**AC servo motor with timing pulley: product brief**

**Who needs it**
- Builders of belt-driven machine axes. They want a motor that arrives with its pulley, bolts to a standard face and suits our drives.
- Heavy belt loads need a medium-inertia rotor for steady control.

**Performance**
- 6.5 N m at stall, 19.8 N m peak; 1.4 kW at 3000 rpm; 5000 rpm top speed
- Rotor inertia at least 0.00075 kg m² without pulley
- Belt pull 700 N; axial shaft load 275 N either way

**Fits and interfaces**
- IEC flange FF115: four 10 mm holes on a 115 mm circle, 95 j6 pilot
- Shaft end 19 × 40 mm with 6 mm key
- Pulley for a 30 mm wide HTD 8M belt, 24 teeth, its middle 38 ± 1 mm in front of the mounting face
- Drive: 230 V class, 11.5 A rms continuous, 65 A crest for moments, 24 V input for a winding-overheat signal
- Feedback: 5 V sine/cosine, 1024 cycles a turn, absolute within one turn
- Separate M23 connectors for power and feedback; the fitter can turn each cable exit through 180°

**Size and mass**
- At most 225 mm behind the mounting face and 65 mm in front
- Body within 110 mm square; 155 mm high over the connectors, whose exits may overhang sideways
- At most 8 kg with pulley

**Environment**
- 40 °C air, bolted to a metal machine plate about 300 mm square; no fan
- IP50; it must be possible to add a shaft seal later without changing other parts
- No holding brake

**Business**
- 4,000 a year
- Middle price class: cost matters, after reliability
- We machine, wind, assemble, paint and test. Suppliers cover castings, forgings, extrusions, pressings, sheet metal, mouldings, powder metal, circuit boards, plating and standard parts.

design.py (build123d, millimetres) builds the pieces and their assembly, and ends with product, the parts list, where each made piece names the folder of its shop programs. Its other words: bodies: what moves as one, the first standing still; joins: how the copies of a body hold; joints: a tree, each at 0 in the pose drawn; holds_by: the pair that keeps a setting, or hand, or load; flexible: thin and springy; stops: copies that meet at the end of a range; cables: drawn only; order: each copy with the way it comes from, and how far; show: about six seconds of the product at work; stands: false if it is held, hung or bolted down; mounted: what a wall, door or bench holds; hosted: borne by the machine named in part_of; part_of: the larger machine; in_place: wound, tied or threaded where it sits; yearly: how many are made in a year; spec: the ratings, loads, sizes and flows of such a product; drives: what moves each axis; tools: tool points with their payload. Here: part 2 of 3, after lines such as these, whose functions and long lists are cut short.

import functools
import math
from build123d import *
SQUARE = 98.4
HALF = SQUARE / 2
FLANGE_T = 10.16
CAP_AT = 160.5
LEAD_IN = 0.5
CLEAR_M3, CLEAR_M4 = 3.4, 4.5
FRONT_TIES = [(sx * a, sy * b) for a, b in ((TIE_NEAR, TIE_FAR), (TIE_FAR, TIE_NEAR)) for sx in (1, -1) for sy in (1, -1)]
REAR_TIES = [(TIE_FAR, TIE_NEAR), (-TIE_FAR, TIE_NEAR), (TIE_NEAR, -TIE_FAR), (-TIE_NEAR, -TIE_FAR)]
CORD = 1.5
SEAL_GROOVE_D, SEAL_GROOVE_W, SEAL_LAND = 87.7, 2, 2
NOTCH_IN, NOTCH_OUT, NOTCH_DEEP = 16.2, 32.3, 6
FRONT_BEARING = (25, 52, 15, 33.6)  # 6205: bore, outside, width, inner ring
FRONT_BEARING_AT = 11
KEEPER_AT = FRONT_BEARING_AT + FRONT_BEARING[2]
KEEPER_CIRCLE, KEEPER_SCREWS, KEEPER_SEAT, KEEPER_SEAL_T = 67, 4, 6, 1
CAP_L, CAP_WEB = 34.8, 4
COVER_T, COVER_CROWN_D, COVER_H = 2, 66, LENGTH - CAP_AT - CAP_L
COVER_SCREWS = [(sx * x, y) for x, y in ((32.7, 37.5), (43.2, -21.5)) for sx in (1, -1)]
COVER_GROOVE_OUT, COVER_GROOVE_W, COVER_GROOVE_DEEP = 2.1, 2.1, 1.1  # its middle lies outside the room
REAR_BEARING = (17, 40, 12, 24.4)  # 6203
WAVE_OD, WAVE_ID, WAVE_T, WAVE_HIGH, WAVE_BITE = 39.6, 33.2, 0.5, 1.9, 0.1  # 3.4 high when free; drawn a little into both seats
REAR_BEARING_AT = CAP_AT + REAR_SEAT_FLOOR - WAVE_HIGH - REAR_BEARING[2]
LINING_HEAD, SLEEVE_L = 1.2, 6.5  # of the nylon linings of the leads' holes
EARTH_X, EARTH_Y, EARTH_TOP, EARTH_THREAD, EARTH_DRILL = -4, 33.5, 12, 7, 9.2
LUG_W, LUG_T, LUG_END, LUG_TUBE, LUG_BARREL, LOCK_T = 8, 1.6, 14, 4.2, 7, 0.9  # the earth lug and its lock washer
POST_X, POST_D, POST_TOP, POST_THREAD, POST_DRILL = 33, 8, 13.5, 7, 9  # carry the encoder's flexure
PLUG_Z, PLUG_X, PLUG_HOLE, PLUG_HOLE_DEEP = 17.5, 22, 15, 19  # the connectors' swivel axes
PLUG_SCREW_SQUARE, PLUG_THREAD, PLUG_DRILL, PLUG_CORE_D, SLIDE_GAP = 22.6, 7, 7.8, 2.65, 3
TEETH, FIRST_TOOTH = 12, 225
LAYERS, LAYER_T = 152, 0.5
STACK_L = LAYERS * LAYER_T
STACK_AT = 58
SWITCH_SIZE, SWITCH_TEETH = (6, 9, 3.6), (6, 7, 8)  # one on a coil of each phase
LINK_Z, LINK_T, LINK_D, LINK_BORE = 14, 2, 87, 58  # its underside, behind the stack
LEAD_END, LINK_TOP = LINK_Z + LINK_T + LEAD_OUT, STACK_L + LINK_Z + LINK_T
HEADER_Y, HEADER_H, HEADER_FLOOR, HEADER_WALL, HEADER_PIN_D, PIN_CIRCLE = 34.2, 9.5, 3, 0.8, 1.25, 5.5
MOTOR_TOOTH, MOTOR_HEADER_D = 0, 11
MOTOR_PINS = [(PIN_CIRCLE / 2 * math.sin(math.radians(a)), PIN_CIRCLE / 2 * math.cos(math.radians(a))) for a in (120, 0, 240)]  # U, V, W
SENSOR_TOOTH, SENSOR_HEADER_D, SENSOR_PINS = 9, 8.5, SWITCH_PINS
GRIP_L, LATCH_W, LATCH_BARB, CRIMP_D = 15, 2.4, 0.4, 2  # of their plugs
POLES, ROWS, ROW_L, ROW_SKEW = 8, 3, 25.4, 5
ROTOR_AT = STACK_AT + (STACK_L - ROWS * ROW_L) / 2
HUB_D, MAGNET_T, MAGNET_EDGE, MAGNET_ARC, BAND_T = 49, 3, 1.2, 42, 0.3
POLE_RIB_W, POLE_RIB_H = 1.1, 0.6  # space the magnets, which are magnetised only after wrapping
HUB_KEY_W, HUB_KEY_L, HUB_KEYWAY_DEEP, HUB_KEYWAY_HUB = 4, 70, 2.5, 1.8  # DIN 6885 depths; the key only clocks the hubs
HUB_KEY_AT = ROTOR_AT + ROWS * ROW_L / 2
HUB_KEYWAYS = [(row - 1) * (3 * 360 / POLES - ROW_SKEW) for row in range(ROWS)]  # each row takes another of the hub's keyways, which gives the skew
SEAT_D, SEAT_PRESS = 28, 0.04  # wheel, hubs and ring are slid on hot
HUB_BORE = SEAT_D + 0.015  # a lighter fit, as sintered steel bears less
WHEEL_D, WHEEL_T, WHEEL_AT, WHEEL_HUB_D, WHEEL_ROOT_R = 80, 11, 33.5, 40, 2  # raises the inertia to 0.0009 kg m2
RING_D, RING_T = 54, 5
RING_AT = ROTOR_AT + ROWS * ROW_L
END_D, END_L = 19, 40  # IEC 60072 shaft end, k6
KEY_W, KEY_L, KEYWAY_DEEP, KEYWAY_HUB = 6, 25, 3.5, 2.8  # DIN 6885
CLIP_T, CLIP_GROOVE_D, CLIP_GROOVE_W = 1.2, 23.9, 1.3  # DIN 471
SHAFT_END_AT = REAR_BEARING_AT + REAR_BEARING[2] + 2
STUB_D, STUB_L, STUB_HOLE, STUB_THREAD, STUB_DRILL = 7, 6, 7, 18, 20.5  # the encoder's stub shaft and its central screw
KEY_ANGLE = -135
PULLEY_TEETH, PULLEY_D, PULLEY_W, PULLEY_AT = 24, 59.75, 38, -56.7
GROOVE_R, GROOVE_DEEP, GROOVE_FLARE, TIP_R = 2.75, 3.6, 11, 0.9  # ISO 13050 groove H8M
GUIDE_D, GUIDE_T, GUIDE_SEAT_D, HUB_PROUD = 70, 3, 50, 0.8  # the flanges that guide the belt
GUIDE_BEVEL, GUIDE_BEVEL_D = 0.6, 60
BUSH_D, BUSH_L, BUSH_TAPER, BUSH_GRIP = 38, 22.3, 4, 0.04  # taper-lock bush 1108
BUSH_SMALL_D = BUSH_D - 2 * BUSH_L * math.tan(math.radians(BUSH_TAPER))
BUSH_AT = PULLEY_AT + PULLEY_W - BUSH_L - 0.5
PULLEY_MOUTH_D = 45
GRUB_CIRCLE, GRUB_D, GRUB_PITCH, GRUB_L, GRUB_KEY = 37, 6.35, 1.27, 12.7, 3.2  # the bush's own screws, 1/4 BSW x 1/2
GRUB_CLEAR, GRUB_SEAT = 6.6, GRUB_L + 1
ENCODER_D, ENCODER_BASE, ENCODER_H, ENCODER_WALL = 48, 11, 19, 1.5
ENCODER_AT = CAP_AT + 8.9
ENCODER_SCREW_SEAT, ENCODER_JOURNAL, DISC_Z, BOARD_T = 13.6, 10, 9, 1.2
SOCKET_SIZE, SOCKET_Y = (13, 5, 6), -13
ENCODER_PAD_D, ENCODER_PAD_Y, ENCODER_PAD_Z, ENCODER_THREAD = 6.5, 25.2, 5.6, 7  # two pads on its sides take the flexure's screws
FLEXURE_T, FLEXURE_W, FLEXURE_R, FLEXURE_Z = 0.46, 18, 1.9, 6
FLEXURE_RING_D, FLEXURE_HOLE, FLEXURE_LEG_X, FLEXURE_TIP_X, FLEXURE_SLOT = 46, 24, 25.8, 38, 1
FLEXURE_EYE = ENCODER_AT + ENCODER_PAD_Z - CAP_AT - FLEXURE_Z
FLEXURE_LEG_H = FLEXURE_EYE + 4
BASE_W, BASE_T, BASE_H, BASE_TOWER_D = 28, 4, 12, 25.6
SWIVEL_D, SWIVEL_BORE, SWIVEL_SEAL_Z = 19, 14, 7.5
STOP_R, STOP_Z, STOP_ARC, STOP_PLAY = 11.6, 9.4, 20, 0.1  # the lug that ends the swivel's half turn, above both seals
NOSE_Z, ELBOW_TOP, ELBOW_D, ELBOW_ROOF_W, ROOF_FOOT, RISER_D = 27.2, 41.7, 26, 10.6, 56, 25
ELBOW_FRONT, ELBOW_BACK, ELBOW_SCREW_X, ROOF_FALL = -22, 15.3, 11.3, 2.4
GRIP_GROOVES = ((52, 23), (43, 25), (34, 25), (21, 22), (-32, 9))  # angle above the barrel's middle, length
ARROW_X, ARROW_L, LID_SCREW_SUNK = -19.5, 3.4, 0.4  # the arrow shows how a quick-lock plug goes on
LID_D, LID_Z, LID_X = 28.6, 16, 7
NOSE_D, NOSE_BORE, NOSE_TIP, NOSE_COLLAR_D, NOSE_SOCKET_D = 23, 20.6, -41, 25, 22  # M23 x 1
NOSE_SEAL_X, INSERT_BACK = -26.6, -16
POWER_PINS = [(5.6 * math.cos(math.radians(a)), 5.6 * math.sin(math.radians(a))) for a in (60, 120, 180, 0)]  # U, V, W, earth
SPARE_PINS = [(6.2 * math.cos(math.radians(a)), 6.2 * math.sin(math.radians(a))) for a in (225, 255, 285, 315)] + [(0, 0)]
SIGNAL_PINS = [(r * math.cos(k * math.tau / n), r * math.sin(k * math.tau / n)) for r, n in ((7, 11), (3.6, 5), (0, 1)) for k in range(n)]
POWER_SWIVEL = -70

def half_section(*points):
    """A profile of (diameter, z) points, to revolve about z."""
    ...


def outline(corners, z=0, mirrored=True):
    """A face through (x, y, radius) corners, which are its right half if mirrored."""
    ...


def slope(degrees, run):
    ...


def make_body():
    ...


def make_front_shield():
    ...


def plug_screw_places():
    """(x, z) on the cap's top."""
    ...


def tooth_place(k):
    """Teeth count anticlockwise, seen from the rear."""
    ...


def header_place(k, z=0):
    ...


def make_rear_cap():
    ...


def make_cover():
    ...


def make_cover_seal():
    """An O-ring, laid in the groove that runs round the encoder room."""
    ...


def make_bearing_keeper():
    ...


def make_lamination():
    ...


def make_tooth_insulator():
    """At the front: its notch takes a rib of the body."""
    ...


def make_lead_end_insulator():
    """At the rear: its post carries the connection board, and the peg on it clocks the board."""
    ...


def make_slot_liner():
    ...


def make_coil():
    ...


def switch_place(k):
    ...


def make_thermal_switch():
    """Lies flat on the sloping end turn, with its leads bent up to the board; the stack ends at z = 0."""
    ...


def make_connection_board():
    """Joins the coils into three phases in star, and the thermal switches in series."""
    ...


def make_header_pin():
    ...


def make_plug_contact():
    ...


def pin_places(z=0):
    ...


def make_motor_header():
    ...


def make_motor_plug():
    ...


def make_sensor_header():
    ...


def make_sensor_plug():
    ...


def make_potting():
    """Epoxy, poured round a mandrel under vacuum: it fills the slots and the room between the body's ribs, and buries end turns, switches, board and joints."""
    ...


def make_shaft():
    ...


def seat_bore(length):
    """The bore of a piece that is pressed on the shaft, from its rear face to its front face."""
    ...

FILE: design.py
def hub_outline(bore):
    """A magnet lies on +y, between two ribs."""
    with BuildSketch() as flat:
        Circle(HUB_D / 2)
        with PolarLocations(HUB_D / 2, POLES, 180 / POLES):
            RectangleRounded(2 * POLE_RIB_H, POLE_RIB_W, 0.3)
        Circle(bore / 2, mode=Mode.SUBTRACT)
        with Locations(*[Rot(0, 0, angle) for angle in HUB_KEYWAYS]):
            RectangleRounded(HUB_KEY_W + 0.05, SEAT_D / 2 + HUB_KEYWAY_HUB, 0.3, align=(Align.CENTER, Align.MIN), mode=Mode.SUBTRACT)
    return flat.sketch.faces()[0]


def make_rotor_hub():
    with BuildPart() as hub:
        extrude(hub_outline(HUB_BORE), ROW_L, dir=(0, 0, 1))
        revolve(half_section((0, 0), (HUB_BORE + 2 * LEAD_IN, 0), (HUB_BORE, LEAD_IN), (0, LEAD_IN)), Axis.Z, mode=Mode.SUBTRACT)
    return hub.part


def hub_places():
    return [Pos(0, 0, row * ROW_L) * Rot(0, 0, -angle) for row, angle in enumerate(HUB_KEYWAYS)]


def make_balance_ring():
    with BuildPart() as ring:
        revolve(half_section((RING_D - 2 * LEAD_IN, 0), (RING_D, LEAD_IN), (RING_D, RING_T - LEAD_IN), (RING_D - 2 * LEAD_IN, RING_T), *seat_bore(RING_T)), Axis.Z)
    return ring.part


def make_inertia_wheel():
    length = ROTOR_AT - WHEEL_AT
    with BuildPart() as wheel:
        revolve(half_section((WHEEL_D - 2 * LEAD_IN, 0), (WHEEL_D, LEAD_IN), (WHEEL_D, WHEEL_T - LEAD_IN), (WHEEL_D - 2 * LEAD_IN, WHEEL_T), (WHEEL_HUB_D, WHEEL_T),
                             (WHEEL_HUB_D, length - LEAD_IN), (WHEEL_HUB_D - 2 * LEAD_IN, length), *seat_bore(length)), Axis.Z)
        fillet([e for e in wheel.edges().filter_by(GeomType.CIRCLE) if abs(e.radius - WHEEL_HUB_D / 2) < 0.01 and abs(e.center().Z - WHEEL_T) < 0.01], WHEEL_ROOT_R)
    return wheel.part


@functools.cache
def magnet_outline():
    """An arc that thins toward its edges, for a flux near to a sine."""
    r, (s, c) = HUB_D / 2, (math.sin(math.radians(MAGNET_ARC / 2)), math.cos(math.radians(MAGNET_ARC / 2)))
    edge = r + MAGNET_EDGE
    with BuildSketch() as flat:
        with BuildLine():
            ThreePointArc((r * s, r * c), (0, r), (-r * s, r * c))
            Line((-r * s, r * c), (-edge * s, edge * c))
            ThreePointArc((-edge * s, edge * c), (0, r + MAGNET_T), (edge * s, edge * c))
            Line((edge * s, edge * c), (r * s, r * c))
        make_face()
    return flat.sketch.faces()[0]


def make_magnet():
    with BuildPart() as magnet:
        extrude(magnet_outline(), ROW_L, dir=(0, 0, 1))
    return magnet.part


def magnet_places():
    return [hub * Rot(0, 0, pole * 360 / POLES) for hub in hub_places() for pole in range(POLES)]


def make_rotor_band():
    """Aramid roving in epoxy, wound over the magnets."""
    with BuildPart() as band:
        with BuildSketch():
            Circle(HUB_D / 2 + MAGNET_T + BAND_T)
            Circle(HUB_D / 2 + MAGNET_T, mode=Mode.SUBTRACT)
        extrude(amount=ROWS * ROW_L)
    return band.part


# ---------------------------------------------------------------- Pulley


def pulley_outline():
    middle, (s, c) = PULLEY_D / 2 - GROOVE_DEEP + GROOVE_R, (math.sin(math.radians(GROOVE_FLARE)), math.cos(math.radians(GROOVE_FLARE)))
    with BuildSketch() as groove:
        Circle(GROOVE_R)
        flank = [(-GROOVE_R * s, GROOVE_R * c), (GROOVE_R * (c - s), GROOVE_R * (c + s))]
        Polygon(*[(x, -y) for x, y in flank], *reversed(flank), align=None)
    with BuildSketch() as flat:
        Circle(PULLEY_D / 2)
        with PolarLocations(middle, PULLEY_TEETH):
            add(groove.sketch, mode=Mode.SUBTRACT)
        fillet([v for v in flat.vertices() if abs(math.hypot(v.X, v.Y) - PULLEY_D / 2) < 0.01], TIP_R)
    return flat.sketch.faces()[0]


def make_pulley():
    """z = 0 is the outer flange's face; the bush goes in from there."""
    taper, rim, end = BUSH_AT - PULLEY_AT, GUIDE_SEAT_D - 2 * HUB_PROUD, PULLEY_W + HUB_PROUD
    with BuildPart() as pulley:
        extrude(pulley_outline().moved(Location((0, 0, GUIDE_T))), PULLEY_W - 2 * GUIDE_T, dir=(0, 0, 1))
        revolve(half_section((0, -HUB_PROUD), (rim, -HUB_PROUD), (GUIDE_SEAT_D, 0), (GUIDE_SEAT_D, PULLEY_W), (rim, end), (0, end)), Axis.Z)  # hub, through both flanges
        revolve(half_section((0, -HUB_PROUD), (PULLEY_MOUTH_D + 2 * LEAD_IN, -HUB_PROUD), (PULLEY_MOUTH_D, LEAD_IN - HUB_PROUD), (PULLEY_MOUTH_D, taper), (BUSH_D, taper),
                             (BUSH_D - 2 * slope(BUSH_TAPER, end - taper), end), (0, end)), Axis.Z, mode=Mode.SUBTRACT)
        with PolarLocations(GRUB_CIRCLE / 2, 2):  # half threads for the bush's screws
            Hole(GRUB_D / 2)
        with Locations((0, GRUB_CIRCLE / 2, taper)):  # a screw bears on the floor of this one to jack the bush out
            Hole(GRUB_CLEAR / 2, GRUB_SEAT)
    return pulley.part


def make_pulley_flange():
    """z = 0 is the outer face; the inner one is bevelled to lead the belt in."""
    with BuildPart() as flange:
        revolve(half_section((GUIDE_SEAT_D, 0), (GUIDE_D, 0), (GUIDE_D, GUIDE_T - GUIDE_BEVEL), (GUIDE_BEVEL_D, GUIDE_T), (GUIDE_SEAT_D, GUIDE_T)), Axis.Z)
    return flange.part


def make_taper_bush():
    with BuildPart() as bush:
        revolve(half_section((END_D - BUSH_GRIP, 0), (BUSH_D + BUSH_GRIP, 0), (BUSH_SMALL_D + BUSH_GRIP, BUSH_L), (END_D - BUSH_GRIP, BUSH_L)), Axis.Z)
        with BuildSketch():
            Rectangle(KEY_W, END_D / 2 + KEYWAY_HUB, align=(Align.CENTER, Align.MIN))
            Rectangle(1.5, BUSH_D, align=(Align.CENTER, Align.MAX))  # slit
        extrude(amount=BUSH_L, mode=Mode.SUBTRACT)
        with BuildSketch():  # the screws bear on the floors of these
            with PolarLocations(GRUB_CIRCLE / 2, 2):
                Circle(GRUB_CLEAR / 2)
        extrude(amount=GRUB_SEAT, mode=Mode.SUBTRACT)
        with Locations((0, GRUB_CIRCLE / 2)):  # half thread for jacking
            Hole(GRUB_D / 2)
    return bush.part


# ---------------------------------------------------------------- Encoder: z = 0 is the front of its body


def make_encoder_flexure():
    """Stiff in torsion. Its ring takes up end float; two legs go to the cap and give along x, two go to the encoder and give along y. z = 0 is the front of its ring."""
    rise, t = POST_TOP - FLEXURE_Z, FLEXURE_T
    to_cap = [(FLEXURE_LEG_X + t, 0, FLEXURE_R + t), (FLEXURE_LEG_X + t, rise, FLEXURE_R), (FLEXURE_TIP_X, rise, 0), (FLEXURE_TIP_X, rise + t, 0),
              (FLEXURE_LEG_X, rise + t, FLEXURE_R + t), (FLEXURE_LEG_X, t, FLEXURE_R)]
    to_encoder = [(ENCODER_PAD_Y + t, 0, FLEXURE_R + t), (ENCODER_PAD_Y + t, FLEXURE_LEG_H, 0), (ENCODER_PAD_Y, FLEXURE_LEG_H, 0), (ENCODER_PAD_Y, t, FLEXURE_R)]
    with BuildPart() as flexure:
        extrude(Plane.XZ * outline(to_cap), FLEXURE_W / 2, both=True)
        extrude(Plane.YZ * outline(to_encoder), FLEXURE_W / 2, both=True)
        Cylinder(FLEXURE_RING_D / 2, t, align=(Align.CENTER, Align.CENTER, Align.MIN))
        Hole(FLEXURE_HOLE / 2)
        with Locations(Location((0, 0, FLEXURE_EYE), (90, 0, 0))):
            Hole(CLEAR_M3 / 2)
        with BuildSketch(Plane.XY.offset(rise)):  # slots, so that it is screwed down without strain
            with Locations((POST_X, 0), (-POST_X, 0)):
                SlotCenterToCenter(FLEXURE_SLOT, CLEAR_M3)
        extrude(amount=t, mode=Mode.SUBTRACT)
    return flexure.part


def encoder_pads(out=0):
    """With z pointing away from the encoder."""
    return [Location((0, side * (ENCODER_PAD_Y + out), ENCODER_PAD_Z), (-side * 90, 0, 0)) for side in (1, -1)]


def make_encoder_body():
    inside = ENCODER_D - 4 * ENCODER_WALL
    with BuildPart() as body:
        revolve(half_section((ENCODER_JOURNAL + 0.06, 0), (ENCODER_D - 1, 0), (ENCODER_D, 0.5), (ENCODER_D, ENCODER_BASE), (inside, ENCODER_BASE), (inside, DISC_Z - 1),
                             (ENCODER_JOURNAL + 0.06, DISC_Z - 1)), Axis.Z)
        with Locations(*encoder_pads()):
            Cylinder(ENCODER_PAD_D / 2, 2 * ENCODER_WALL, align=(Align.CENTER, Align.CENTER, Align.MAX))
            Hole(1.5, ENCODER_THREAD)  # M3
    return body.part


def make_encoder_shaft():
    """With the code disc."""
    nose = SHAFT_END_AT - ENCODER_AT
    stub, disc = STUB_D - 0.03, ENCODER_D - 6 * ENCODER_WALL
    with BuildPart() as shaft:
        revolve(half_section((0, nose - STUB_L), (stub - 1, nose - STUB_L), (stub, nose - STUB_L + 0.5), (stub, nose), (ENCODER_JOURNAL + 2, nose), (ENCODER_JOURNAL + 2, -0.1),
                             (ENCODER_JOURNAL, -0.1), (ENCODER_JOURNAL, DISC_Z - 0.9), (ENCODER_JOURNAL + 4, DISC_Z - 0.9), (ENCODER_JOURNAL + 4, DISC_Z), (disc, DISC_Z),
                             (disc, DISC_Z + 0.8), (ENCODER_JOURNAL, DISC_Z + 0.8), (ENCODER_JOURNAL, ENCODER_H), (0, ENCODER_H)), Axis.Z)
        with Locations((0, 0, ENCODER_H)):
            CounterBoreHole(2.15, 3.7, ENCODER_H - ENCODER_SCREW_SEAT)
    return shaft.part


def make_encoder_board():
    """With its optical chip, controller, line driver and keyed eight-way socket; z = 0 is its underside."""
    low = (Align.CENTER, Align.CENTER, Align.MIN)
    with BuildPart() as board:
        Cylinder(ENCODER_D / 2 - ENCODER_WALL - 0.2, BOARD_T, align=low)
        Hole(ENCODER_JOURNAL / 2 + 2)
        for place, size in (((0, 14), (8, 8, 1.4)), ((14, 3), (7, 7, 1.2)), ((-14, 3), (4, 5, 1.6)), ((-11, 12), (3, 4, 1.2)), ((0, SOCKET_Y), SOCKET_SIZE)):
            with Locations((*place, BOARD_T)):
                Box(*size, align=low)
        with Locations((0, 15, 0)):
            Box(6, 5, 0.7, align=(Align.CENTER, Align.CENTER, Align.MAX))
        extrude(plug_outline(BOARD_T + 2), SOCKET_SIZE[2], mode=Mode.SUBTRACT)
    return board.part


def plug_outline(z):
    """The encoder plug's blade, with its key."""
    x, y = SOCKET_SIZE[0] / 2 - 1, SOCKET_SIZE[1] / 2 - 1
    return outline([(1, SOCKET_Y + y + 0.5, 0), (1, SOCKET_Y + y, 0), (x, SOCKET_Y + y, 0), (x, SOCKET_Y - y, 0)], z)


def make_encoder_plug():
    """z = 0 is the top of the socket."""
    with BuildPart() as plug:
        extrude(plug_outline(0), SOCKET_SIZE[2] - 2, dir=(0, 0, -1))
        with Locations((0, SOCKET_Y)):
            Box(*SOCKET_SIZE, align=(Align.CENTER, Align.CENTER, Align.MIN))
    return plug.part


def make_encoder_lid():
    high = ENCODER_H - ENCODER_BASE
    with BuildPart() as lid:
        revolve(half_section((ENCODER_D - 2 * ENCODER_WALL, 0), (ENCODER_D, 0), (ENCODER_D, high - 1), (ENCODER_D - 2, high), (ENCODER_JOURNAL + 1, high),
                             (ENCODER_JOURNAL + 1, high - ENCODER_WALL), (ENCODER_D - 2 * ENCODER_WALL, high - ENCODER_WALL)), Axis.Z)
        with Locations((0, SOCKET_Y, high)):
            Box(SOCKET_SIZE[0] + 0.6, SOCKET_SIZE[1] + 0.6, high, mode=Mode.SUBTRACT)
    return lid.part


# ---------------------------------------------------------------- Connectors

NOSE_PLANE = Plane((0, 0, NOSE_Z), x_dir=(0, 1, 0), z_dir=(1, 0, 0))  # z along the nose, y up


def make_connector_base():
    with BuildPart() as base:
        with BuildSketch():
            RectangleRounded(BASE_W, BASE_W, 3)
        extrude(amount=BASE_H)
        revolve(half_section((BASE_TOWER_D, BASE_H), (BASE_TOWER_D, BASE_H - 1.5), (BASE_W + 7, BASE_T + 1), (2 * BASE_W, BASE_T + 1), (2 * BASE_W, BASE_H)), Axis.Z, mode=Mode.SUBTRACT)
        with BuildSketch(Plane.XY.offset(BASE_T)):  # room for the screws' heads
            with PolarLocations(PLUG_SCREW_SQUARE / math.sqrt(2) + 3, 4, 45):
                SlotCenterToCenter(6, 6)
        extrude(amount=BASE_H, mode=Mode.SUBTRACT)
        revolve(half_section((0, 0), (SWIVEL_D + 4.6, 0), (SWIVEL_D + 4.6, 1.2), (SWIVEL_D + 1.6, 1.2), (SWIVEL_D + 1.6, 3), (SWIVEL_D + 0.1, 3), (SWIVEL_D + 0.1, BASE_H), (0, BASE_H)),
                Axis.Z, mode=Mode.SUBTRACT)
        with GridLocations(PLUG_SCREW_SQUARE, PLUG_SCREW_SQUARE, 2, 2):
            Hole(1.6)
        with Locations(Location((0, 0, STOP_Z - STOP_PLAY), (0, 0, -STOP_ARC / 2))):  # track of the elbow's stop, half a turn long
            Cylinder(STOP_R + STOP_PLAY, BASE_H, 180 + STOP_ARC, align=None, mode=Mode.SUBTRACT)
    return base.part


def mitre(shift):
    """The plane on which the elbow's two barrels meet, facing up and forward."""
    return Plane((shift, 0, NOSE_Z), z_dir=(-1, 0, 1))


def make_connector_elbow():
    r, roof = ELBOW_D / 2, ELBOW_TOP - NOSE_Z
    with BuildPart() as elbow:
        with BuildSketch(NOSE_PLANE.offset(ELBOW_FRONT)):  # barrel with its flat roof
            Circle(r)
            foot = Vector(r - 0.05, 0).rotate(Axis.Z, ROOF_FOOT)
            Polygon((ELBOW_ROOF_W / 2, roof), (-ELBOW_ROOF_W / 2, roof), (-foot.X, foot.Y), (foot.X, foot.Y), align=None)
        extrude(amount=ELBOW_BACK - ELBOW_FRONT)
        with BuildSketch():  # rounded at the back
            Ellipse(ELBOW_BACK, r + 0.5)
            Rectangle(2 * ELBOW_D, 2 * ELBOW_D, align=(Align.MAX, Align.CENTER))
        extrude(amount=ELBOW_TOP + 1, mode=Mode.INTERSECT)
        split(bisect_by=mitre(5), keep=Keep.TOP)
        top = Plane((ELBOW_SCREW_X - 4, 0, ELBOW_TOP), x_dir=(1, 0, slope(ROOF_FALL, 1)), z_dir=(-slope(ROOF_FALL, 1), 0, 1))
        split(bisect_by=top, keep=Keep.BOTTOM)
        with BuildSketch(top):
            tip = ARROW_X - top.origin.X
            Polygon((tip, 0), (tip + ARROW_L, -ARROW_L / 2), (tip + ARROW_L, ARROW_L / 2), align=None)
        extrude(amount=-0.3, mode=Mode.SUBTRACT)
        for side in (1, -1):
            for angle, length in GRIP_GROOVES:
                with Locations(NOSE_PLANE.location * Rot(0, 0, 90 - side * (90 - angle)) * Pos(r, 0, ELBOW_FRONT + 2.5)):
                    Box(1, 0.8, length, align=(Align.CENTER, Align.CENTER, Align.MIN), mode=Mode.SUBTRACT)
            with Locations((ELBOW_FRONT + 12, side * (r + 0.4), NOSE_Z)):  # spanner flats
                Box(7, 2, r, mode=Mode.SUBTRACT)
        revolve(half_section((0, 1.4), (SWIVEL_D + 1.4, 1.4), (SWIVEL_D + 1.4, 2.95), (SWIVEL_D, 2.95), (SWIVEL_D, SWIVEL_SEAL_Z - 1), (SWIVEL_D - 2.3, SWIVEL_SEAL_Z - 1),
                             (SWIVEL_D - 2.3, SWIVEL_SEAL_Z + 1), (SWIVEL_D, SWIVEL_SEAL_Z + 1), (SWIVEL_D, BASE_H + 0.05), (RISER_D, BASE_H + 0.05), (RISER_D, NOSE_Z + 2),
                             (RISER_D - 10, NOSE_Z + 9), (0, NOSE_Z + 9)), Axis.Z)  # riser and swivel
        with Locations(Location((0, 0, STOP_Z), (0, 0, -STOP_ARC / 2))):  # stop, under the riser's shoulder
            Cylinder(STOP_R, LID_Z - STOP_Z, STOP_ARC, align=None)
        add(lid_room(), mode=Mode.SUBTRACT)
        Cylinder(SWIVEL_BORE / 2, NOSE_Z, align=(Align.CENTER, Align.CENTER, Align.MIN), mode=Mode.SUBTRACT)
        with BuildSketch(NOSE_PLANE.offset(ELBOW_FRONT)):
            Circle(NOSE_SOCKET_D / 2)
        extrude(amount=INSERT_BACK - ELBOW_FRONT, mode=Mode.SUBTRACT)
        with BuildSketch(NOSE_PLANE.offset(INSERT_BACK)):
            Circle(NOSE_BORE / 2 - 1.3)
        extrude(amount=LID_X - INSERT_BACK, mode=Mode.SUBTRACT)
        with Locations((ELBOW_SCREW_X, 0, ELBOW_TOP - LID_SCREW_SUNK)):
            CounterSinkHole(1.5, 2.8, 12, 90)
            Cylinder(3, 2 * LID_SCREW_SUNK, align=(Align.CENTER, Align.CENTER, Align.MIN), mode=Mode.SUBTRACT)
    return elbow.part


@functools.cache
def lid_room():
    with BuildPart() as room:
        with Locations((0, 0, LID_Z)):
            Cylinder(LID_D / 2, ELBOW_TOP, align=(Align.CENTER, Align.CENTER, Align.MIN))
        split(bisect_by=Plane.YZ.offset(LID_X), keep=Keep.TOP)
        split(bisect_by=mitre(5), keep=Keep.BOTTOM)
    return room.part


def make_connector_lid():
    """Closes the back of the elbow, where its wires are laid in."""
    with BuildPart() as lid:
        add(lid_room())
        with Locations((ELBOW_SCREW_X, 0, ELBOW_TOP)):
            Hole(1.5, 12)  # M3
    return lid.part


def nose(plain):
    """z along the nose, toward the elbow. Four flats through the thread take a quick-lock plug."""
    lead = NOSE_D - 1.2
    with BuildPart() as shell:
        revolve(half_section((NOSE_BORE, NOSE_TIP), (lead - 0.4, NOSE_TIP), (lead, NOSE_TIP + 0.3), (lead, NOSE_TIP + plain), (NOSE_D, NOSE_TIP + plain + 0.6), (NOSE_D, NOSE_SEAL_X - 1),
                             (NOSE_D - 1.4, NOSE_SEAL_X - 1), (NOSE_D - 1.4, NOSE_SEAL_X + 1), (NOSE_D + 0.6, NOSE_SEAL_X + 1), (NOSE_COLLAR_D, ELBOW_FRONT - 1.2), (NOSE_COLLAR_D, ELBOW_FRONT),
                             (NOSE_SOCKET_D, ELBOW_FRONT), (NOSE_SOCKET_D, INSERT_BACK), (NOSE_BORE, INSERT_BACK)), Axis.Z)
        for turn in range(int(NOSE_SEAL_X - NOSE_TIP - plain - 2)):  # the thread's grooves, as rings
            z = NOSE_TIP + plain + 0.8 + turn
            revolve(half_section((NOSE_D, z), (NOSE_D - 1, z + 0.35), (NOSE_D, z + 0.7)), Axis.Z, mode=Mode.SUBTRACT)
        with BuildSketch(Plane.XY.offset(NOSE_TIP)):
            with PolarLocations(lead / 2 + 1.05, 4, 45):
                Rectangle(2, 4)
        extrude(amount=NOSE_SEAL_X - 1 - NOSE_TIP, mode=Mode.SUBTRACT)
    return shell.part


def make_feedback_nose():
    return nose(1)


def make_power_nose():
    return nose(6)


def insert(face, pins):
    with BuildPart() as block:
        with BuildSketch(Plane.XY.offset(face)):
            Circle(NOSE_BORE / 2)
            for d, places in pins:
                with Locations(*places):
                    Circle(d / 2, mode=Mode.SUBTRACT)
        extrude(amount=INSERT_BACK - face)
    return block.part


def make_power_insert():
    return insert(NOSE_TIP + 10, ((2, POWER_PINS), (1, SPARE_PINS)))


def make_feedback_insert():
    return insert(NOSE_TIP + 10, ((1, SIGNAL_PINS),))


def contact(d):
    with BuildPart() as pin:
        with Locations((0, 0, NOSE_TIP + 3)):
            Cylinder(d / 2, INSERT_BACK - NOSE_TIP - 3, align=(Align.CENTER, Align.CENTER, Align.MIN))
        chamfer(pin.edges().sort_by(Axis.Z)[0], d / 4)
    return pin.part


def make_power_contact():
    return contact(2)


def make_signal_contact():
    return contact(1)


# ---------------------------------------------------------------- Standard parts


def screw(d, length, head_d, head_h, key=0):
    """With a socket for that key, or else a cross recess; a low head is rounded."""
    with BuildPart() as part:
        revolve(half_section((0, -length), (0.78 * d, -length), (d, 0.11 * d - length), (d, 0), (head_d, 0), (head_d, head_h), (0, head_h)), Axis.Z)
        fillet(part.edges().sort_by(Axis.Z)[-1], 0.1 * head_h if head_h >= d else 0.6 * head_h)
        with BuildSketch(Plane.XY.offset(head_h)):
            if key:
                RegularPolygon(key / 2, 6, major_radius=False)
            else:
                Rectangle(d, d / 4)
                Rectangle(d / 4, d)
        extrude(amount=-0.55 * head_h, mode=Mode.SUBTRACT)
    return part.part


def make_lid_screw():
    with BuildPart() as part:
        revolve(half_section((0, -10), (3, -10), (3, -1.3), (5.6, 0), (0, 0)), Axis.Z)
        with BuildSketch():  # six-lobed socket
            Circle(1)
            with PolarLocations(1, 6):
                Circle(0.35)
        extrude(amount=-1.3, mode=Mode.SUBTRACT)
    return part.part


def make_grub_screw():
    with BuildPart() as part:
        revolve(half_section((0, -GRUB_L), (GRUB_D - 1.2, -GRUB_L), (GRUB_D, 0.6 - GRUB_L), (GRUB_D, 0), (0, 0)), Axis.Z)
        with BuildSketch():
            RegularPolygon(GRUB_KEY / 2, 6, major_radius=False)
        extrude(amount=-3.5, mode=Mode.SUBTRACT)
    return part.part


def bearing_inner(bore, outside, width, ring):
    with BuildPart() as part:
        revolve(half_section((bore + 1.6, 0), (ring, 0), (ring, width), (bore + 1.6, width), (bore, width - 0.8), (bore, 0.8)), Axis.Z)
        with Locations((0, 0, width / 2)):
            Torus((bore + outside) / 4, (outside - bore) * 0.145 + 0.03, mode=Mode.SUBTRACT)  # raceway
    return part.part


def bearing_outer(bore, outside, width, ring):
    """With the balls and both seals."""
    seal = outside - (outside - ring) * 0.4
    with BuildPart() as part:
        revolve(half_section((ring + 0.1, 0.3), (seal, 0.3), (seal, 0), (outside - 1.6, 0), (outside, 0.8), (outside, width - 0.8), (outside - 1.6, width), (seal, width),
                             (seal, width - 0.3), (ring + 0.1, width - 0.3)), Axis.Z)
        with Locations((0, 0, width / 2)):
            Torus((bore + outside) / 4, (outside - bore) * 0.145)
    return part.part


def o_ring(bore, cord=CORD):
    with BuildPart() as ring:
        Torus((bore + cord) / 2, cord / 2)
    return ring.part


def washer(bore, outside, thickness):
    with BuildPart() as ring:
        with BuildSketch():
            Circle(outside / 2)
            Circle(bore / 2, mode=Mode.SUBTRACT)
        extrude(amount=thickness)
    return ring.part


def make_wave_washer():
    def crest(radius):
        wave, turns = (WAVE_HIGH - WAVE_T) / 2 + WAVE_BITE, [math.radians(10 * i) for i in range(36)]
        return Edge.make_spline([(radius * math.cos(a), radius * math.sin(a), wave - WAVE_BITE + wave * math.cos(3 * a)) for a in turns], periodic=True)

    with BuildPart() as spring:
        extrude(Face.make_surface_from_curves(crest(WAVE_ID / 2), crest(WAVE_OD / 2)), amount=WAVE_T, dir=(0, 0, 1))
    return spring.part


def make_circlip():
    inner, lug, back, wide, gap, hole = CLIP_GROOVE_D / 2, 4.4, 3, 4, 4.2, 2
    across = (gap + wide) / 2
    with BuildPart() as ring:
        with BuildSketch() as flat:
            with Locations((0, 0.2 * back)):
                Circle(inner + 0.8 * back)
            with Locations((-across, -0.6 * inner), (across, -0.6 * inner)):
                Rectangle(wide, inner + lug, align=(Align.CENTER, Align.MAX))
            Circle(inner + lug, mode=Mode.INTERSECT)
            Circle(inner, mode=Mode.SUBTRACT)
            Rectangle(gap, inner + 2 * lug, align=(Align.CENTER, Align.MAX), mode=Mode.SUBTRACT)
            fillet(flat.vertices(), 0.15 * back)
            down = math.sqrt((inner + lug - hole) ** 2 - across**2)
            with Locations((-across, -down), (across, -down)):
                Circle(hole / 2, mode=Mode.SUBTRACT)
        extrude(amount=CLIP_T)
    return ring.part


def parallel_key(width, length):
    with BuildPart() as key:
        with BuildSketch():
            SlotOverall(length, width)
        extrude(amount=width)
        chamfer(key.faces().sort_by(Axis.Z)[0].edges() + key.faces().sort_by(Axis.Z)[-1].edges(), 0.3)
    return key.part


def make_lead_sleeve():
    """Lines the hole under a connector, whose swivel keeps it in."""
    bore, shank = PLUG_HOLE - 2, PLUG_HOLE - 0.1
    with BuildPart() as sleeve:
        revolve(half_section((bore + 1, LINING_HEAD), (PLUG_HOLE + 3, LINING_HEAD), (PLUG_HOLE + 3, 0), (shank, 0), (shank, 0.5 - SLEEVE_L), (shank - 1, -SLEEVE_L), (bore, -SLEEVE_L),
                             (bore, LINING_HEAD - 0.5)), Axis.Z)
    return sleeve.part


def make_earth_lug():
    with BuildPart() as lug:
        with BuildSketch():
            Circle(LUG_W / 2)
            with Locations((LUG_W / 4, 0)):
                Rectangle(LUG_W / 2 + 0.2, LUG_W)
            Circle(2.15, mode=Mode.SUBTRACT)
        extrude(amount=LUG_T)
        with BuildSketch(Plane.YZ.offset(LUG_W / 2)):
            with Locations((0, LUG_T / 2)):
                RectangleRounded(LUG_W, LUG_T, 0.2 * LUG_T)
        with BuildSketch(Plane.YZ.offset(LUG_END - LUG_BARREL)):
            with Locations((0, LUG_TUBE / 2)):
                RectangleRounded(LUG_TUBE, LUG_TUBE, LUG_TUBE / 2 - 0.02)
        loft()
        with BuildSketch(Plane.YZ.offset(LUG_END - LUG_BARREL)):
            with Locations((0, LUG_TUBE / 2)):
                Circle(LUG_TUBE / 2)
                Circle(1.3, mode=Mode.SUBTRACT)
        extrude(amount=LUG_BARREL)
    return lug.part


# ---------------------------------------------------------------- Assembly

MOTOR = Plane((0, 0, HALF), x_dir=(0, 1, 0), z_dir=(1, 0, 0)).location
FLIP = Rot(0, 180, 0)


def fixed(at, x=0, y=0):
    return MOTOR * Pos(x, y, at)


def turning(at):
    return fixed(at) * Rot(0, 0, KEY_ANGLE)


def in_keyway(at, floor):
    return turning(at) * Plane((0, floor, 0), x_dir=(0, 0, 1), z_dir=(0, 1, 0)).location


CAP, STACK = fixed(CAP_AT), fixed(STACK_AT)
MOTOR_HEADER, SENSOR_HEADER = (STACK * header_place(k, LINK_TOP) for k in (MOTOR_TOOTH, SENSOR_TOOTH))
FEEDBACK_BASE = Pos(CAP_AT + PLUG_Z, -PLUG_X, SQUARE)
POWER_BASE = Pos(CAP_AT + PLUG_Z, PLUG_X, SQUARE)
FEEDBACK_ELBOW = FEEDBACK_BASE
POWER_ELBOW = POWER_BASE * Rot(0, 0, POWER_SWIVEL)
FEEDBACK_NOSE = FEEDBACK_ELBOW * NOSE_PLANE.location
POWER_NOSE = POWER_ELBOW * NOSE_PLANE.location
EARTH_LUG = fixed(CAP_AT + EARTH_TOP, EARTH_X, EARTH_Y)

if __name__ == "__main__":
    lamination, coil, hub, magnet = make_lamination(), make_coil(), make_rotor_hub(), make_magnet()
    insulator, lead_end, liner, switch = make_tooth_insulator(), make_lead_end_insulator(), make_slot_liner(), make_thermal_switch()
    tie_screw, keeper_screw, cover_screw = screw(4, 16, 7, 4, 3), screw(4, 25, 7, 4, 3), screw(4, 8, 7.6, 2.2, 2.5)
    flexure_screw, plug_screw = screw(3, 6, 5.6, 2.4), screw(3, 10, 5.5, 3, 2.5)
    base, elbow, lid, lid_screw = make_connector_base(), make_connector_elbow(), make_connector_lid(), make_lid_screw()
    power_contact, signal_contact, flange, grub = make_power_contact(), make_signal_contact(), make_pulley_flange(), make_grub_screw()
    case_seal, swivel_seal, base_seal = o_ring(SEAL_GROOVE_D), o_ring(SWIVEL_D - 2.5), o_ring(SWIVEL_D + 1.5)

    sleeve, keeper_seal, header_pin, plug_contact = make_lead_sleeve(), washer(4.1, 7, KEEPER_SEAL_T), make_header_pin(), make_plug_contact()
    seal_middle = SEAL_LAND + SEAL_GROOVE_W / 2
    assembly = Compound(children=[
        fixed(FLANGE_T) * make_body(),  # Body-1
        fixed(0) * make_front_shield(),  # Front shield-1
        fixed(CAP_AT) * make_rear_cap(),  # Rear cap-1
        fixed(CAP_AT + CAP_L) * make_cover(),  # Cover-1
        *[fixed(at) * case_seal for at in (FLANGE_T + seal_middle, CAP_AT - seal_middle)],  # Case O-ring
        fixed(CAP_AT + CAP_L - COVER_GROOVE_DEEP / 2) * make_cover_seal(),  # Cover O-ring-1
        *[fixed(NOTCH_DEEP, x, y) * FLIP * tie_screw for x, y in FRONT_TIES],  # Case screw
        *[fixed(CAP_AT + CAP_WEB, x, y) * tie_screw for x, y in REAR_TIES],  # Case screw
        *[fixed(CAP_AT + CAP_L + COVER_T, x, y) * cover_screw for x, y in COVER_SCREWS],  # Cover screw
        fixed(KEEPER_AT) * make_bearing_keeper(),  # Bearing keeper-1
        *[fixed(KEEPER_SEAT) * place * FLIP * keeper_seal for place in PolarLocations(KEEPER_CIRCLE / 2, KEEPER_SCREWS)],  # Keeper seal
        *[fixed(KEEPER_SEAT - KEEPER_SEAL_T) * place * FLIP * keeper_screw for place in PolarLocations(KEEPER_CIRCLE / 2, KEEPER_SCREWS)],  # Keeper screw
        fixed(FRONT_BEARING_AT) * bearing_outer(*FRONT_BEARING),  # Front bearing outer-1
        turning(FRONT_BEARING_AT) * bearing_inner(*FRONT_BEARING),  # Front bearing inner-1
        fixed(REAR_BEARING_AT) * bearing_outer(*REAR_BEARING),  # Rear bearing outer-1
        turning(REAR_BEARING_AT) * bearing_inner(*REAR_BEARING),  # Rear bearing inner-1
        fixed(REAR_BEARING_AT + REAR_BEARING[2]) * make_wave_washer(),  # Wave washer-1
        *[STACK * tooth_place(k) * Pos(0, 0, layer * LAYER_T) * lamination for k in range(TEETH) for layer in range(LAYERS)],  # Lamination
        *[STACK * tooth_place(k) * FLIP * insulator for k in range(TEETH)],  # Tooth insulator
        *[STACK * tooth_place(k) * Pos(0, 0, STACK_L) * lead_end for k in range(TEETH)],  # Lead-end insulator
        *[STACK * tooth_place(k) * Pos(0, 0, STACK_L / 2) * side * liner for k in range(TEETH) for side in (Pos(), FLIP)],  # Slot liner
        *[STACK * tooth_place(k) * coil for k in range(TEETH)],  # Coil
        *[STACK * switch_place(k) * switch for k in SWITCH_TEETH],  # Thermal switch
        STACK * Pos(0, 0, STACK_L + LINK_Z) * make_connection_board(),  # Connection board-1
        MOTOR_HEADER * make_motor_header(),  # Motor header-1
        MOTOR_HEADER * make_motor_plug(),  # Motor plug-1
        SENSOR_HEADER * make_sensor_header(),  # Sensor header-1
        SENSOR_HEADER * make_sensor_plug(),  # Sensor plug-1
        *[STACK * place * header_pin for place in pin_places(LINK_TOP)],  # Header pin
        *[STACK * place * plug_contact for place in pin_places(LINK_TOP)],  # Plug contact
        STACK * make_potting(),  # Potting-1
        turning(0) * make_shaft(),  # Shaft-1
        turning(FRONT_BEARING_AT - CLIP_T) * make_circlip(),  # Circlip-1
        turning(WHEEL_AT) * make_inertia_wheel(),  # Inertia wheel-1
        in_keyway(HUB_KEY_AT, SEAT_D / 2 - HUB_KEYWAY_DEEP) * parallel_key(HUB_KEY_W, HUB_KEY_L),  # Hub key-1
        *[turning(ROTOR_AT) * place * hub for place in hub_places()],  # Rotor hub
        *[turning(ROTOR_AT) * place * magnet for place in magnet_places()],  # Magnet
        turning(ROTOR_AT) * make_rotor_band(),  # Rotor band-1
        turning(RING_AT) * make_balance_ring(),  # Balance ring-1
        in_keyway(KEY_L / 2 - END_L, END_D / 2 - KEYWAY_DEEP) * parallel_key(KEY_W, KEY_L),  # Key-1
        turning(PULLEY_AT) * make_pulley(),  # Pulley-1
        *[turning(PULLEY_AT) * end * flange for end in (Pos(), Pos(0, 0, PULLEY_W) * FLIP)],  # Pulley flange
        turning(BUSH_AT) * make_taper_bush(),  # Taper bush-1
        *[turning(BUSH_AT + GRUB_SEAT - GRUB_L) * place * FLIP * grub for place in PolarLocations(GRUB_CIRCLE / 2, 2)],  # Bush screw
        fixed(ENCODER_AT) * make_encoder_body(),  # Encoder body-1
        turning(ENCODER_AT) * make_encoder_shaft(),  # Encoder shaft-1
        turning(ENCODER_AT + ENCODER_SCREW_SEAT) * screw(4, 40, 7, 4, 3),  # Encoder screw-1
        fixed(ENCODER_AT + ENCODER_BASE) * make_encoder_board(),  # Encoder board-1
        fixed(ENCODER_AT + ENCODER_BASE) * make_encoder_lid(),  # Encoder lid-1
        fixed(ENCODER_AT + ENCODER_BASE + BOARD_T + SOCKET_SIZE[2]) * make_encoder_plug(),  # Encoder plug-1
        fixed(CAP_AT + FLEXURE_Z) * make_encoder_flexure(),  # Encoder flexure-1
        *[fixed(ENCODER_AT) * place * flexure_screw for place in encoder_pads(FLEXURE_T)],  # Flexure screw
        *[fixed(CAP_AT + POST_TOP + FLEXURE_T, x) * flexure_screw for x in (POST_X, -POST_X)],  # Flexure screw
        *[place * sleeve for place in (FEEDBACK_BASE, POWER_BASE)],  # Lead sleeve
        EARTH_LUG * make_earth_lug(),  # Earth lug-1
        EARTH_LUG * Pos(0, 0, LUG_T) * washer(4.1, 7.6, LOCK_T),  # Earth washer-1
        EARTH_LUG * Pos(0, 0, LUG_T + LOCK_T) * screw(4, 8, 8, 3.1),  # Earth screw-1
        *[place * base for place in (FEEDBACK_BASE, POWER_BASE * Rot(0, 0, 180))],  # Connector base
        *[place * Pos(0, 0, 0.6) * base_seal for place in (FEEDBACK_BASE, POWER_BASE)],  # Base O-ring
        *[Pos(CAP_AT + z, x, SQUARE + BASE_T) * plug_screw for x, z in plug_screw_places()],  # Connector screw
        *[place * elbow for place in (FEEDBACK_ELBOW, POWER_ELBOW)],  # Connector elbow
        *[place * Pos(0, 0, SWIVEL_SEAL_Z) * swivel_seal for place in (FEEDBACK_ELBOW, POWER_ELBOW)],  # Swivel O-ring
        *[place * lid for place in (FEEDBACK_ELBOW, POWER_ELBOW)],  # Connector lid
        *[place * Pos(ELBOW_SCREW_X, 0, ELBOW_TOP - LID_SCREW_SUNK) * lid_screw for place in (FEEDBACK_ELBOW, POWER_ELBOW)],  # Lid screw
        FEEDBACK_NOSE * make_feedback_nose(),  # Feedback nose-1
        FEEDBACK_NOSE * make_feedback_insert(),  # Feedback insert-1
        FEEDBACK_NOSE * Pos(0, 0, NOSE_SEAL_X) * o_ring(NOSE_D - 1.5),  # Nose O-ring-1
        POWER_NOSE * make_power_nose(),  # Power nose-1
        POWER_NOSE * make_power_insert(),  # Power insert-1
        *[POWER_NOSE * Pos(x, y) * power_contact for x, y in POWER_PINS],  # Power contact
        *[FEEDBACK_NOSE * Pos(x, y) * signal_contact for x, y in SIGNAL_PINS],  # Signal contact
        *[POWER_NOSE * Pos(x, y) * signal_contact for x, y in SPARE_PINS],  # Signal contact
    ])

# ---------------------------------------------------------------- Product

PAINT = "#1b1a20 paint"
ENCODER = "optical sine/cosine encoder, 1024 cycles, absolute single-turn, 5 V 0.4 W, stub shaft for a central screw"
RECEPTACLE = "M23 right-angle swivel receptacle, 28 mm flange, 630 V 30 A, with insert and contacts"
PULLEY = "flanged timing pulley HTD 24-8M-30 for taper-lock bush 1108"
HEADER = "keyed board header with 1.25 mm pins, 400 V 16 A, 3 or 2 ways"
PLUG = "keyed latching plug with crimp contacts for 1.25 mm pins, 400 V 16 A, class H, 3 or 2 ways"
RUST = "#6b4636 steel"


def copies(name, count, first=1):
    return [f"{name}-{n}" for n in range(first, first + count)]


def put(names, way, travel):
    return {"put": [names] if isinstance(names, str) else names, "from": list(way), "travel": travel}


def direction(place, heading):
    return list((place * Pos(Vector(heading).normalized())).position - place.position)


def way_point(body, place, point, heading):
    """A cable's point and direction, given in the coordinates of place."""
    return [body, list((place * Pos(*point)).position), direction(place, heading)]


FRONT, REAR, UP = (-1, 0, 0), (1, 0, 0), (0, 0, 1)
PHASE_COLOURS = ("brown rubber", "black rubber", "blue rubber")
ENCODER_CONTACTS, SWITCH_CONTACTS = (1, 2, 3, 4, 5, 6, 9, 10), (13, 14)
LEAD_D, SHEATH_X, SHEATH_D, CORE_D = 2.1, 2, 3.4, 0.8
EARTH_WAY = (4.5, -2.8)  # in the swivel
SWITCH_WAYS = ((-3.5, -1.5), (-2, -3.5))
BOW_R, BOW_Z, BOW_ANGLES = 33, 26.5, (62, 112)  # the leads' way round the encoder, from the top
PLUG_Z_MID = ENCODER_AT - CAP_AT + ENCODER_BASE + BOARD_T + 1.5 * SOCKET_SIZE[2]


def round_the_elbow(body, elbow, pin, x, y):
    """From a contact's crimp, round the corner and into the swivel at (x, y)."""
    base = Pos(elbow.position)
    return [way_point(body, elbow * NOSE_PLANE.location, (*pin, INSERT_BACK), (0, 0, 1)), way_point(body, base, (x, y, BASE_H), (0, 0, -1))]


def down_the_elbow(body, elbow, pin, x, y):
    return [*round_the_elbow(body, elbow, pin, x, y), way_point("frame", Pos(elbow.position), (x, y, -SLEEVE_L), (0, 0, -1))]


def round_the_encoder(side, socket, pin):
    """In a loose bow to a pin of the plug on that socket; the bow gives when the receptacle is swivelled."""
    along, out = pin
    bow = [way_point("frame", CAP * Rot(0, 0, -side * angle), (0, BOW_R + out, BOW_Z + side * along), (side, 0, 0)) for angle in BOW_ANGLES]
    return [*bow, way_point("frame", socket, (*pin, HEADER_H + GRIP_L), (0, 0, -1))]


def encoder_core(n, contact_number):
    """One of the eight cores, from its contact to the mouth of their sheath."""
    r, a = (SHEATH_D - CORE_D) / 2, n * math.tau / len(ENCODER_CONTACTS)
    return {"d": CORE_D, "finish": "grey rubber",
            "through": round_the_elbow("feedback elbow", FEEDBACK_ELBOW, SIGNAL_PINS[contact_number - 1], SHEATH_X + r * math.sin(a), r * math.cos(a))}


# Supply rails, all from the drive, which is in a cabinet of its own and holds the fuses:
# - U, V, W: 230 V, 11.5 A rms at stall, 65 A crest for the moments of peak torque; power contacts A, B, C, 1.5 mm2 PTFE leads to the motor plug.
#   The connection board takes them to coils 1, 2, 3, links every third coil, and has the star point at coils 10, 11, 12.
#   The drive's safe torque-off stops the motor; there is no brake or fan.
# - Earth: the fourth power contact, 1.5 mm2 lead to the lug on the rear cap; the joint faces are bare, and carry it on to body and shield.
# - Encoder: 5 V, 80 mA on feedback contacts 9 and 10, sine, cosine and data on 1 to 6; eight cores in one sheath to its plug.
# - Thermal switches: the drive's 24 V, 10 mA input on feedback contacts 13 and 14; two leads to the sensor plug; the board puts the three in series.
# Each receptacle is wired on the bench; its plugs and the lug pass through the lead sleeve, and the leads slide freely in swivel and sleeve.
cables = [
    *[{"d": LEAD_D, "finish": colour, "through": [*down_the_elbow("power elbow", POWER_ELBOW, contact, *pin), *round_the_encoder(1, MOTOR_HEADER, pin)]}
      for colour, contact, pin in zip(PHASE_COLOURS, POWER_PINS, MOTOR_PINS)],
    {"d": LEAD_D, "finish": "green rubber", "through": [*down_the_elbow("power elbow", POWER_ELBOW, POWER_PINS[3], *EARTH_WAY),
                                                     way_point("frame", EARTH_LUG, (LUG_END, 0, LUG_TUBE / 2), (-1, 0, 0))]},
    *[encoder_core(n, number) for n, number in enumerate(ENCODER_CONTACTS)],
    {"d": SHEATH_D, "finish": "grey rubber", "through": [
        way_point("feedback elbow", FEEDBACK_ELBOW, (SHEATH_X, 0, BASE_H), (0, 0, -1)), way_point("frame", FEEDBACK_ELBOW, (SHEATH_X, 0, -SLEEVE_L), (0, 0, -1)),
        way_point("frame", CAP, (-22.5, 20, 26), (-0.25, -1, 0.5)), way_point("frame", CAP, (-26.5, 2, PLUG_Z_MID), (0, -1, 0)),
        way_point("frame", CAP, (-12, SOCKET_Y, PLUG_Z_MID), (1, 0, 0)), way_point("frame", CAP, (-SOCKET_SIZE[0] / 2, SOCKET_Y, PLUG_Z_MID), (1, 0, 0))]},
    *[{"d": 1, "finish": "white rubber", "through": [*down_the_elbow("feedback elbow", FEEDBACK_ELBOW, SIGNAL_PINS[number - 1], *swivel), *round_the_encoder(-1, SENSOR_HEADER, pin)]}
      for number, swivel, pin in zip(SWITCH_CONTACTS, SWITCH_WAYS, SENSOR_PINS)],
]


def tooth_steps(k):
    """The die delivers each stack; it is insulated and wound on its own, before the twelve slide together into a ring."""
    first, *layers = SEGMENTS[k]
    liners = [put(name, direction(STACK * tooth_place(k), (side, 0, 0)), 12) for name, side in zip(LINERS[2 * k:], (1, -1))]
    return {"group": f"tooth {k + 1}", "steps": [{"put": [first]}, *[put(name, REAR, 3) for name in layers], put(f"Tooth insulator-{k + 1}", FRONT, 10),
                                                 put(f"Lead-end insulator-{k + 1}", REAR, 10), *liners, {"put": [COILS[k]], "in_place": "wound"}]}


def elbow_parts(n):
    return [f"{name}-{n}" for name in ("Connector elbow", "Swivel O-ring", "Connector lid", "Lid screw")]


FEEDBACK_PARTS = [*elbow_parts(1), "Feedback nose-1", "Feedback insert-1", *copies("Signal contact", len(SIGNAL_PINS))]
POWER_PARTS = [*elbow_parts(2), "Power nose-1", "Power insert-1", *copies("Power contact", len(POWER_PINS)), *copies("Signal contact", len(SPARE_PINS), len(SIGNAL_PINS) + 1)]
MAGNETS, COILS, LINERS, SWITCHES = copies("Magnet", ROWS * POLES), copies("Coil", TEETH), copies("Slot liner", 2 * TEETH), copies("Thermal switch", len(SWITCH_TEETH))
HEADER_PINS, PLUG_CONTACTS = (copies(name, len(MOTOR_PINS + SENSOR_PINS)) for name in ("Header pin", "Plug contact"))
SEGMENTS = [copies("Lamination", LAYERS, k * LAYERS + 1) for k in range(TEETH)]
KEY_WAY = direction(turning(0), (0, 1, 0))

product = {
    "name": "AC servo motor, 115 mm frame, 6.5 N m, with timing pulley",
    "yearly": 4000,
    "pieces": {
        "Body": {"folder": "body", "material": "aluminium 6063-T6", "finish": PAINT},
        "Front shield": {"folder": "front_shield", "material": "aluminium A380", "finish": PAINT},
        "Rear cap": {"folder": "rear_cap", "material": "aluminium A380", "finish": PAINT},
        "Cover": {"folder": "cover", "material": "aluminium A380", "finish": PAINT},
        "Bearing keeper": {"folder": "bearing_keeper", "material": "mild steel S235", "finish": "zinc steel"},
        "Lamination": {"folder": "lamination", "material": "electrical steel M400-50A", "finish": "grey steel"},
        "Tooth insulator": {"folder": "tooth_insulator", "material": "PPS-GF40", "finish": "#d8c9a3 plastic"},
        "Lead-end insulator": {"folder": "lead_end_insulator", "material": "PPS-GF40", "finish": "#d8c9a3 plastic"},
        "Connection board": {"folder": "connection_board", "material": "FR4", "finish": "green plastic"},
        "Shaft": {"folder": "shaft", "material": "steel C45", "finish": "steel"},
        "Inertia wheel": {"folder": "inertia_wheel", "material": "steel C45", "finish": "steel"},
        "Rotor hub": {"folder": "rotor_hub", "material": "sintered steel", "finish": "steel"},
        "Balance ring": {"folder": "balance_ring", "material": "brass C360", "finish": "brass"},
        "Encoder flexure": {"folder": "encoder_flexure", "material": "stainless spring steel 301", "finish": "stainless steel", "flexible": True},
        "Coil": {"bought": "enamelled copper wire 1.25 mm, grade 2, class H, 22 turns", "material": "copper", "finish": "copper", "grams": 47},
        "Slot liner": {"bought": "creased slot liner of aramid paper 0.25, class H", "material": "aramid paper", "finish": "#e8dfc0 plastic", "grams": 0.6, "flexible": True},
        "Motor header": {"bought": HEADER, "material": "PPS-GF40", "finish": "black plastic", "grams": 0.7},
        "Sensor header": {"bought": HEADER, "material": "PPS-GF40", "finish": "black plastic", "grams": 0.4},
        "Header pin": {"bought": HEADER, "material": "brass", "finish": "gold", "grams": 0.12},
        "Motor plug": {"bought": PLUG, "material": "PPS-GF40", "finish": "#d8c9a3 plastic", "grams": 2.4},
        "Sensor plug": {"bought": PLUG, "material": "PPS-GF40", "finish": "#d8c9a3 plastic", "grams": 1.3},
        "Plug contact": {"bought": PLUG, "material": "phosphor bronze", "finish": "gold", "grams": 0.3},
        "Potting": {"bought": "two-part epoxy potting resin, class H", "material": "epoxy", "finish": "clear", "grams": 120},
        "Thermal switch": {"bought": "insulated winding thermostat 155 C, opens when hot, 250 V 2.5 A", "finish": "white plastic", "grams": 1},
        "Magnet": {"bought": "NdFeB arc magnet N42UH, R24.5, 42 deg, 3 x 25.4", "finish": "nickel", "material": "NdFeB", "grams": 8.8},
        "Rotor band": {"bought": "aramid roving in epoxy", "material": "aramid", "finish": "#c9a93a plastic", "grams": 6, "flexible": True},
        "Front bearing outer": {"bought": "BEARING 6205"},  # both bearings are sealed, C3, with high-temperature grease
        "Front bearing inner": {"bought": "BEARING 6205"},
        "Rear bearing outer": {"bought": "BEARING 6203"},
        "Rear bearing inner": {"bought": "BEARING 6203"},
        "Wave washer": {"bought": "wave spring washer for bearing 6203, 39.6 x 33.2 x 0.5, hardened and preset, free height 3.4, 103 N at 1.9", "material": "spring steel", "finish": "bright steel", "grams": 1.4, "flexible": True},
        "Circlip": {"bought": "shaft circlip DIN 471 25 x 1.2, groove 23.9 x 1.3", "material": "spring steel", "finish": "blackened spring steel", "grams": 1.8, "flexible": True},
        "Key": {"bought": "parallel key DIN6885 A 6 x 6 x 25, steel C45", "material": "steel C45", "finish": "bright steel", "grams": 6.7},
        "Hub key": {"bought": "parallel key DIN6885 A 4 x 4 x 70, steel C45", "material": "steel C45", "finish": "bright steel", "grams": 8.6},
        "Pulley": {"bought": PULLEY, "material": "steel C45", "finish": RUST, "grams": 320,
                   "threads": [{"male": False, "d": GRUB_D, "pitch": GRUB_PITCH, "from": [x, 0, BUSH_AT - PULLEY_AT], "to": [x, 0, PULLEY_W]} for x in (GRUB_CIRCLE / 2, -GRUB_CIRCLE / 2)]},
        "Pulley flange": {"bought": PULLEY, "material": "steel", "finish": RUST, "grams": 42},
        "Taper bush": {"bought": "taper-lock bush 1108, bore 19", "material": "cast iron", "finish": "blackened steel", "grams": 115},
        "Bush screw": {"bought": "socket set screw 1/4 BSW x 1/2, as supplied with the bush", "material": "steel", "finish": "blackened steel", "grams": 2.4,
                       "threads": [{"male": True, "d": GRUB_D, "pitch": GRUB_PITCH, "from": [0, 0, 0], "to": [0, 0, -GRUB_L]}]},
        "Case O-ring": {"bought": "O-ring 87 x 1.5", "material": "rubber FKM", "finish": "black rubber", "grams": 0.9},
        "Cover O-ring": {"bought": "O-ring 95 x 1.5", "material": "rubber FKM", "finish": "black rubber", "grams": 1},
        "Case screw": {"bought": "ISO4762 M4x16", "finish": PAINT},
        "Keeper screw": {"bought": "ISO4762 M4x25"},
        "Keeper seal": {"bought": "bonded seal washer M4, 4.1 x 7 x 1, steel with FKM lip", "material": "steel", "finish": "zinc steel", "grams": 0.2},
        "Cover screw": {"bought": "ISO7380 M4x8", "finish": PAINT},
        "Encoder screw": {"bought": "ISO4762 M4x40"},
        "Flexure screw": {"bought": "ISO7045 M3x6"},
        "Earth screw": {"bought": "ISO7045 M4x8"},
        "Earth washer": {"bought": "spring lock washer M4, DIN 127 B, 4.1 x 7.6 x 0.9", "material": "spring steel", "finish": "zinc steel", "grams": 0.2},
        "Connector screw": {"bought": "ISO4762 M3x10", "finish": PAINT},
        "Lead sleeve": {"bought": "insulating flanged bushing for a 15 mm hole, bore 13, heat-stabilised nylon", "material": "PA6", "finish": "black plastic", "grams": 0.5},
        "Earth lug": {"bought": "bare ring terminal 2.5 mm2, M4", "material": "copper, tinned", "finish": "tin", "grams": 1.2},
        "Encoder body": {"bought": ENCODER, "material": "aluminium", "finish": "aluminium", "grams": 70,
                         "threads": [{"male": False, "d": 3, "pitch": 0.5, "from": list(pad.position), "to": list(floor.position)} for pad, floor in zip(encoder_pads(), encoder_pads(-ENCODER_THREAD))]},
        "Encoder shaft": {"bought": ENCODER, "material": "stainless steel", "finish": "stainless steel", "grams": 28},
        "Encoder board": {"bought": ENCODER, "material": "FR4", "finish": "green plastic", "grams": 7},
        "Encoder lid": {"bought": ENCODER, "material": "PPS-GF40", "finish": "#1d3550 plastic", "grams": 6},
        "Encoder plug": {"bought": "keyed crimp plug, 8 ways, 1 A, 125 C", "material": "PBT-GF30 V0", "finish": "white plastic", "grams": 1},
        "Connector base": {"bought": RECEPTACLE, "material": "zinc", "finish": PAINT, "grams": 18},
        "Connector elbow": {"bought": RECEPTACLE, "material": "zinc", "finish": PAINT, "grams": 62},
        "Connector lid": {"bought": RECEPTACLE, "material": "zinc", "finish": PAINT, "grams": 9},
        "Lid screw": {"bought": RECEPTACLE, "material": "steel", "finish": "blackened steel", "grams": 0.7},
        "Base O-ring": {"bought": "ORING 20.5x1.5", "material": "rubber FKM"},
        "Swivel O-ring": {"bought": RECEPTACLE, "material": "rubber FKM", "finish": "black rubber", "grams": 0.2},
        "Nose O-ring": {"bought": "ORING 21.5x1.5", "material": "rubber FKM"},
        # The noses are hosted: their threads take the plugs of the machine's cables.
        "Feedback nose": {"bought": RECEPTACLE, "material": "brass", "finish": "nickel", "grams": 16, "hosted": True,
                          "threads": [{"male": True, "d": NOSE_D, "pitch": 1, "from": [0, 0, NOSE_TIP + 1.6], "to": [0, 0, NOSE_SEAL_X - 1]}]},
        "Power nose": {"bought": RECEPTACLE, "material": "brass", "finish": "nickel", "grams": 15, "hosted": True,
                       "threads": [{"male": True, "d": NOSE_D, "pitch": 1, "from": [0, 0, NOSE_TIP + 6.6], "to": [0, 0, NOSE_SEAL_X - 1]}]},
        "Feedback insert": {"bought": RECEPTACLE, "material": "PBT-GF30 V0", "finish": "#3c6b45 plastic", "grams": 6},
        "Power insert": {"bought": RECEPTACLE, "material": "PBT-GF30 V0", "finish": "#5a2a22 plastic", "grams": 6},
        "Power contact": {"bought": RECEPTACLE, "material": "brass", "finish": "gold", "grams": 0.6},
        "Signal contact": {"bought": RECEPTACLE, "material": "brass", "finish": "gold", "grams": 0.15},
    },
    "bodies": {
        "frame": ["Body-1"],
        "rotor": ["Shaft-1", "Circlip-1", "Inertia wheel-1", "Hub key-1", *copies("Rotor hub", ROWS), *MAGNETS, "Rotor band-1", "Balance ring-1", "Front bearing inner-1", "Rear bearing inner-1",
                  "Encoder shaft-1", "Encoder screw-1", "Key-1", "Pulley-1", *copies("Pulley flange", 2), "Taper bush-1", *copies("Bush screw", 2)],
        "feedback elbow": [*FEEDBACK_PARTS, "Nose O-ring-1"],
        "power elbow": POWER_PARTS,
    },
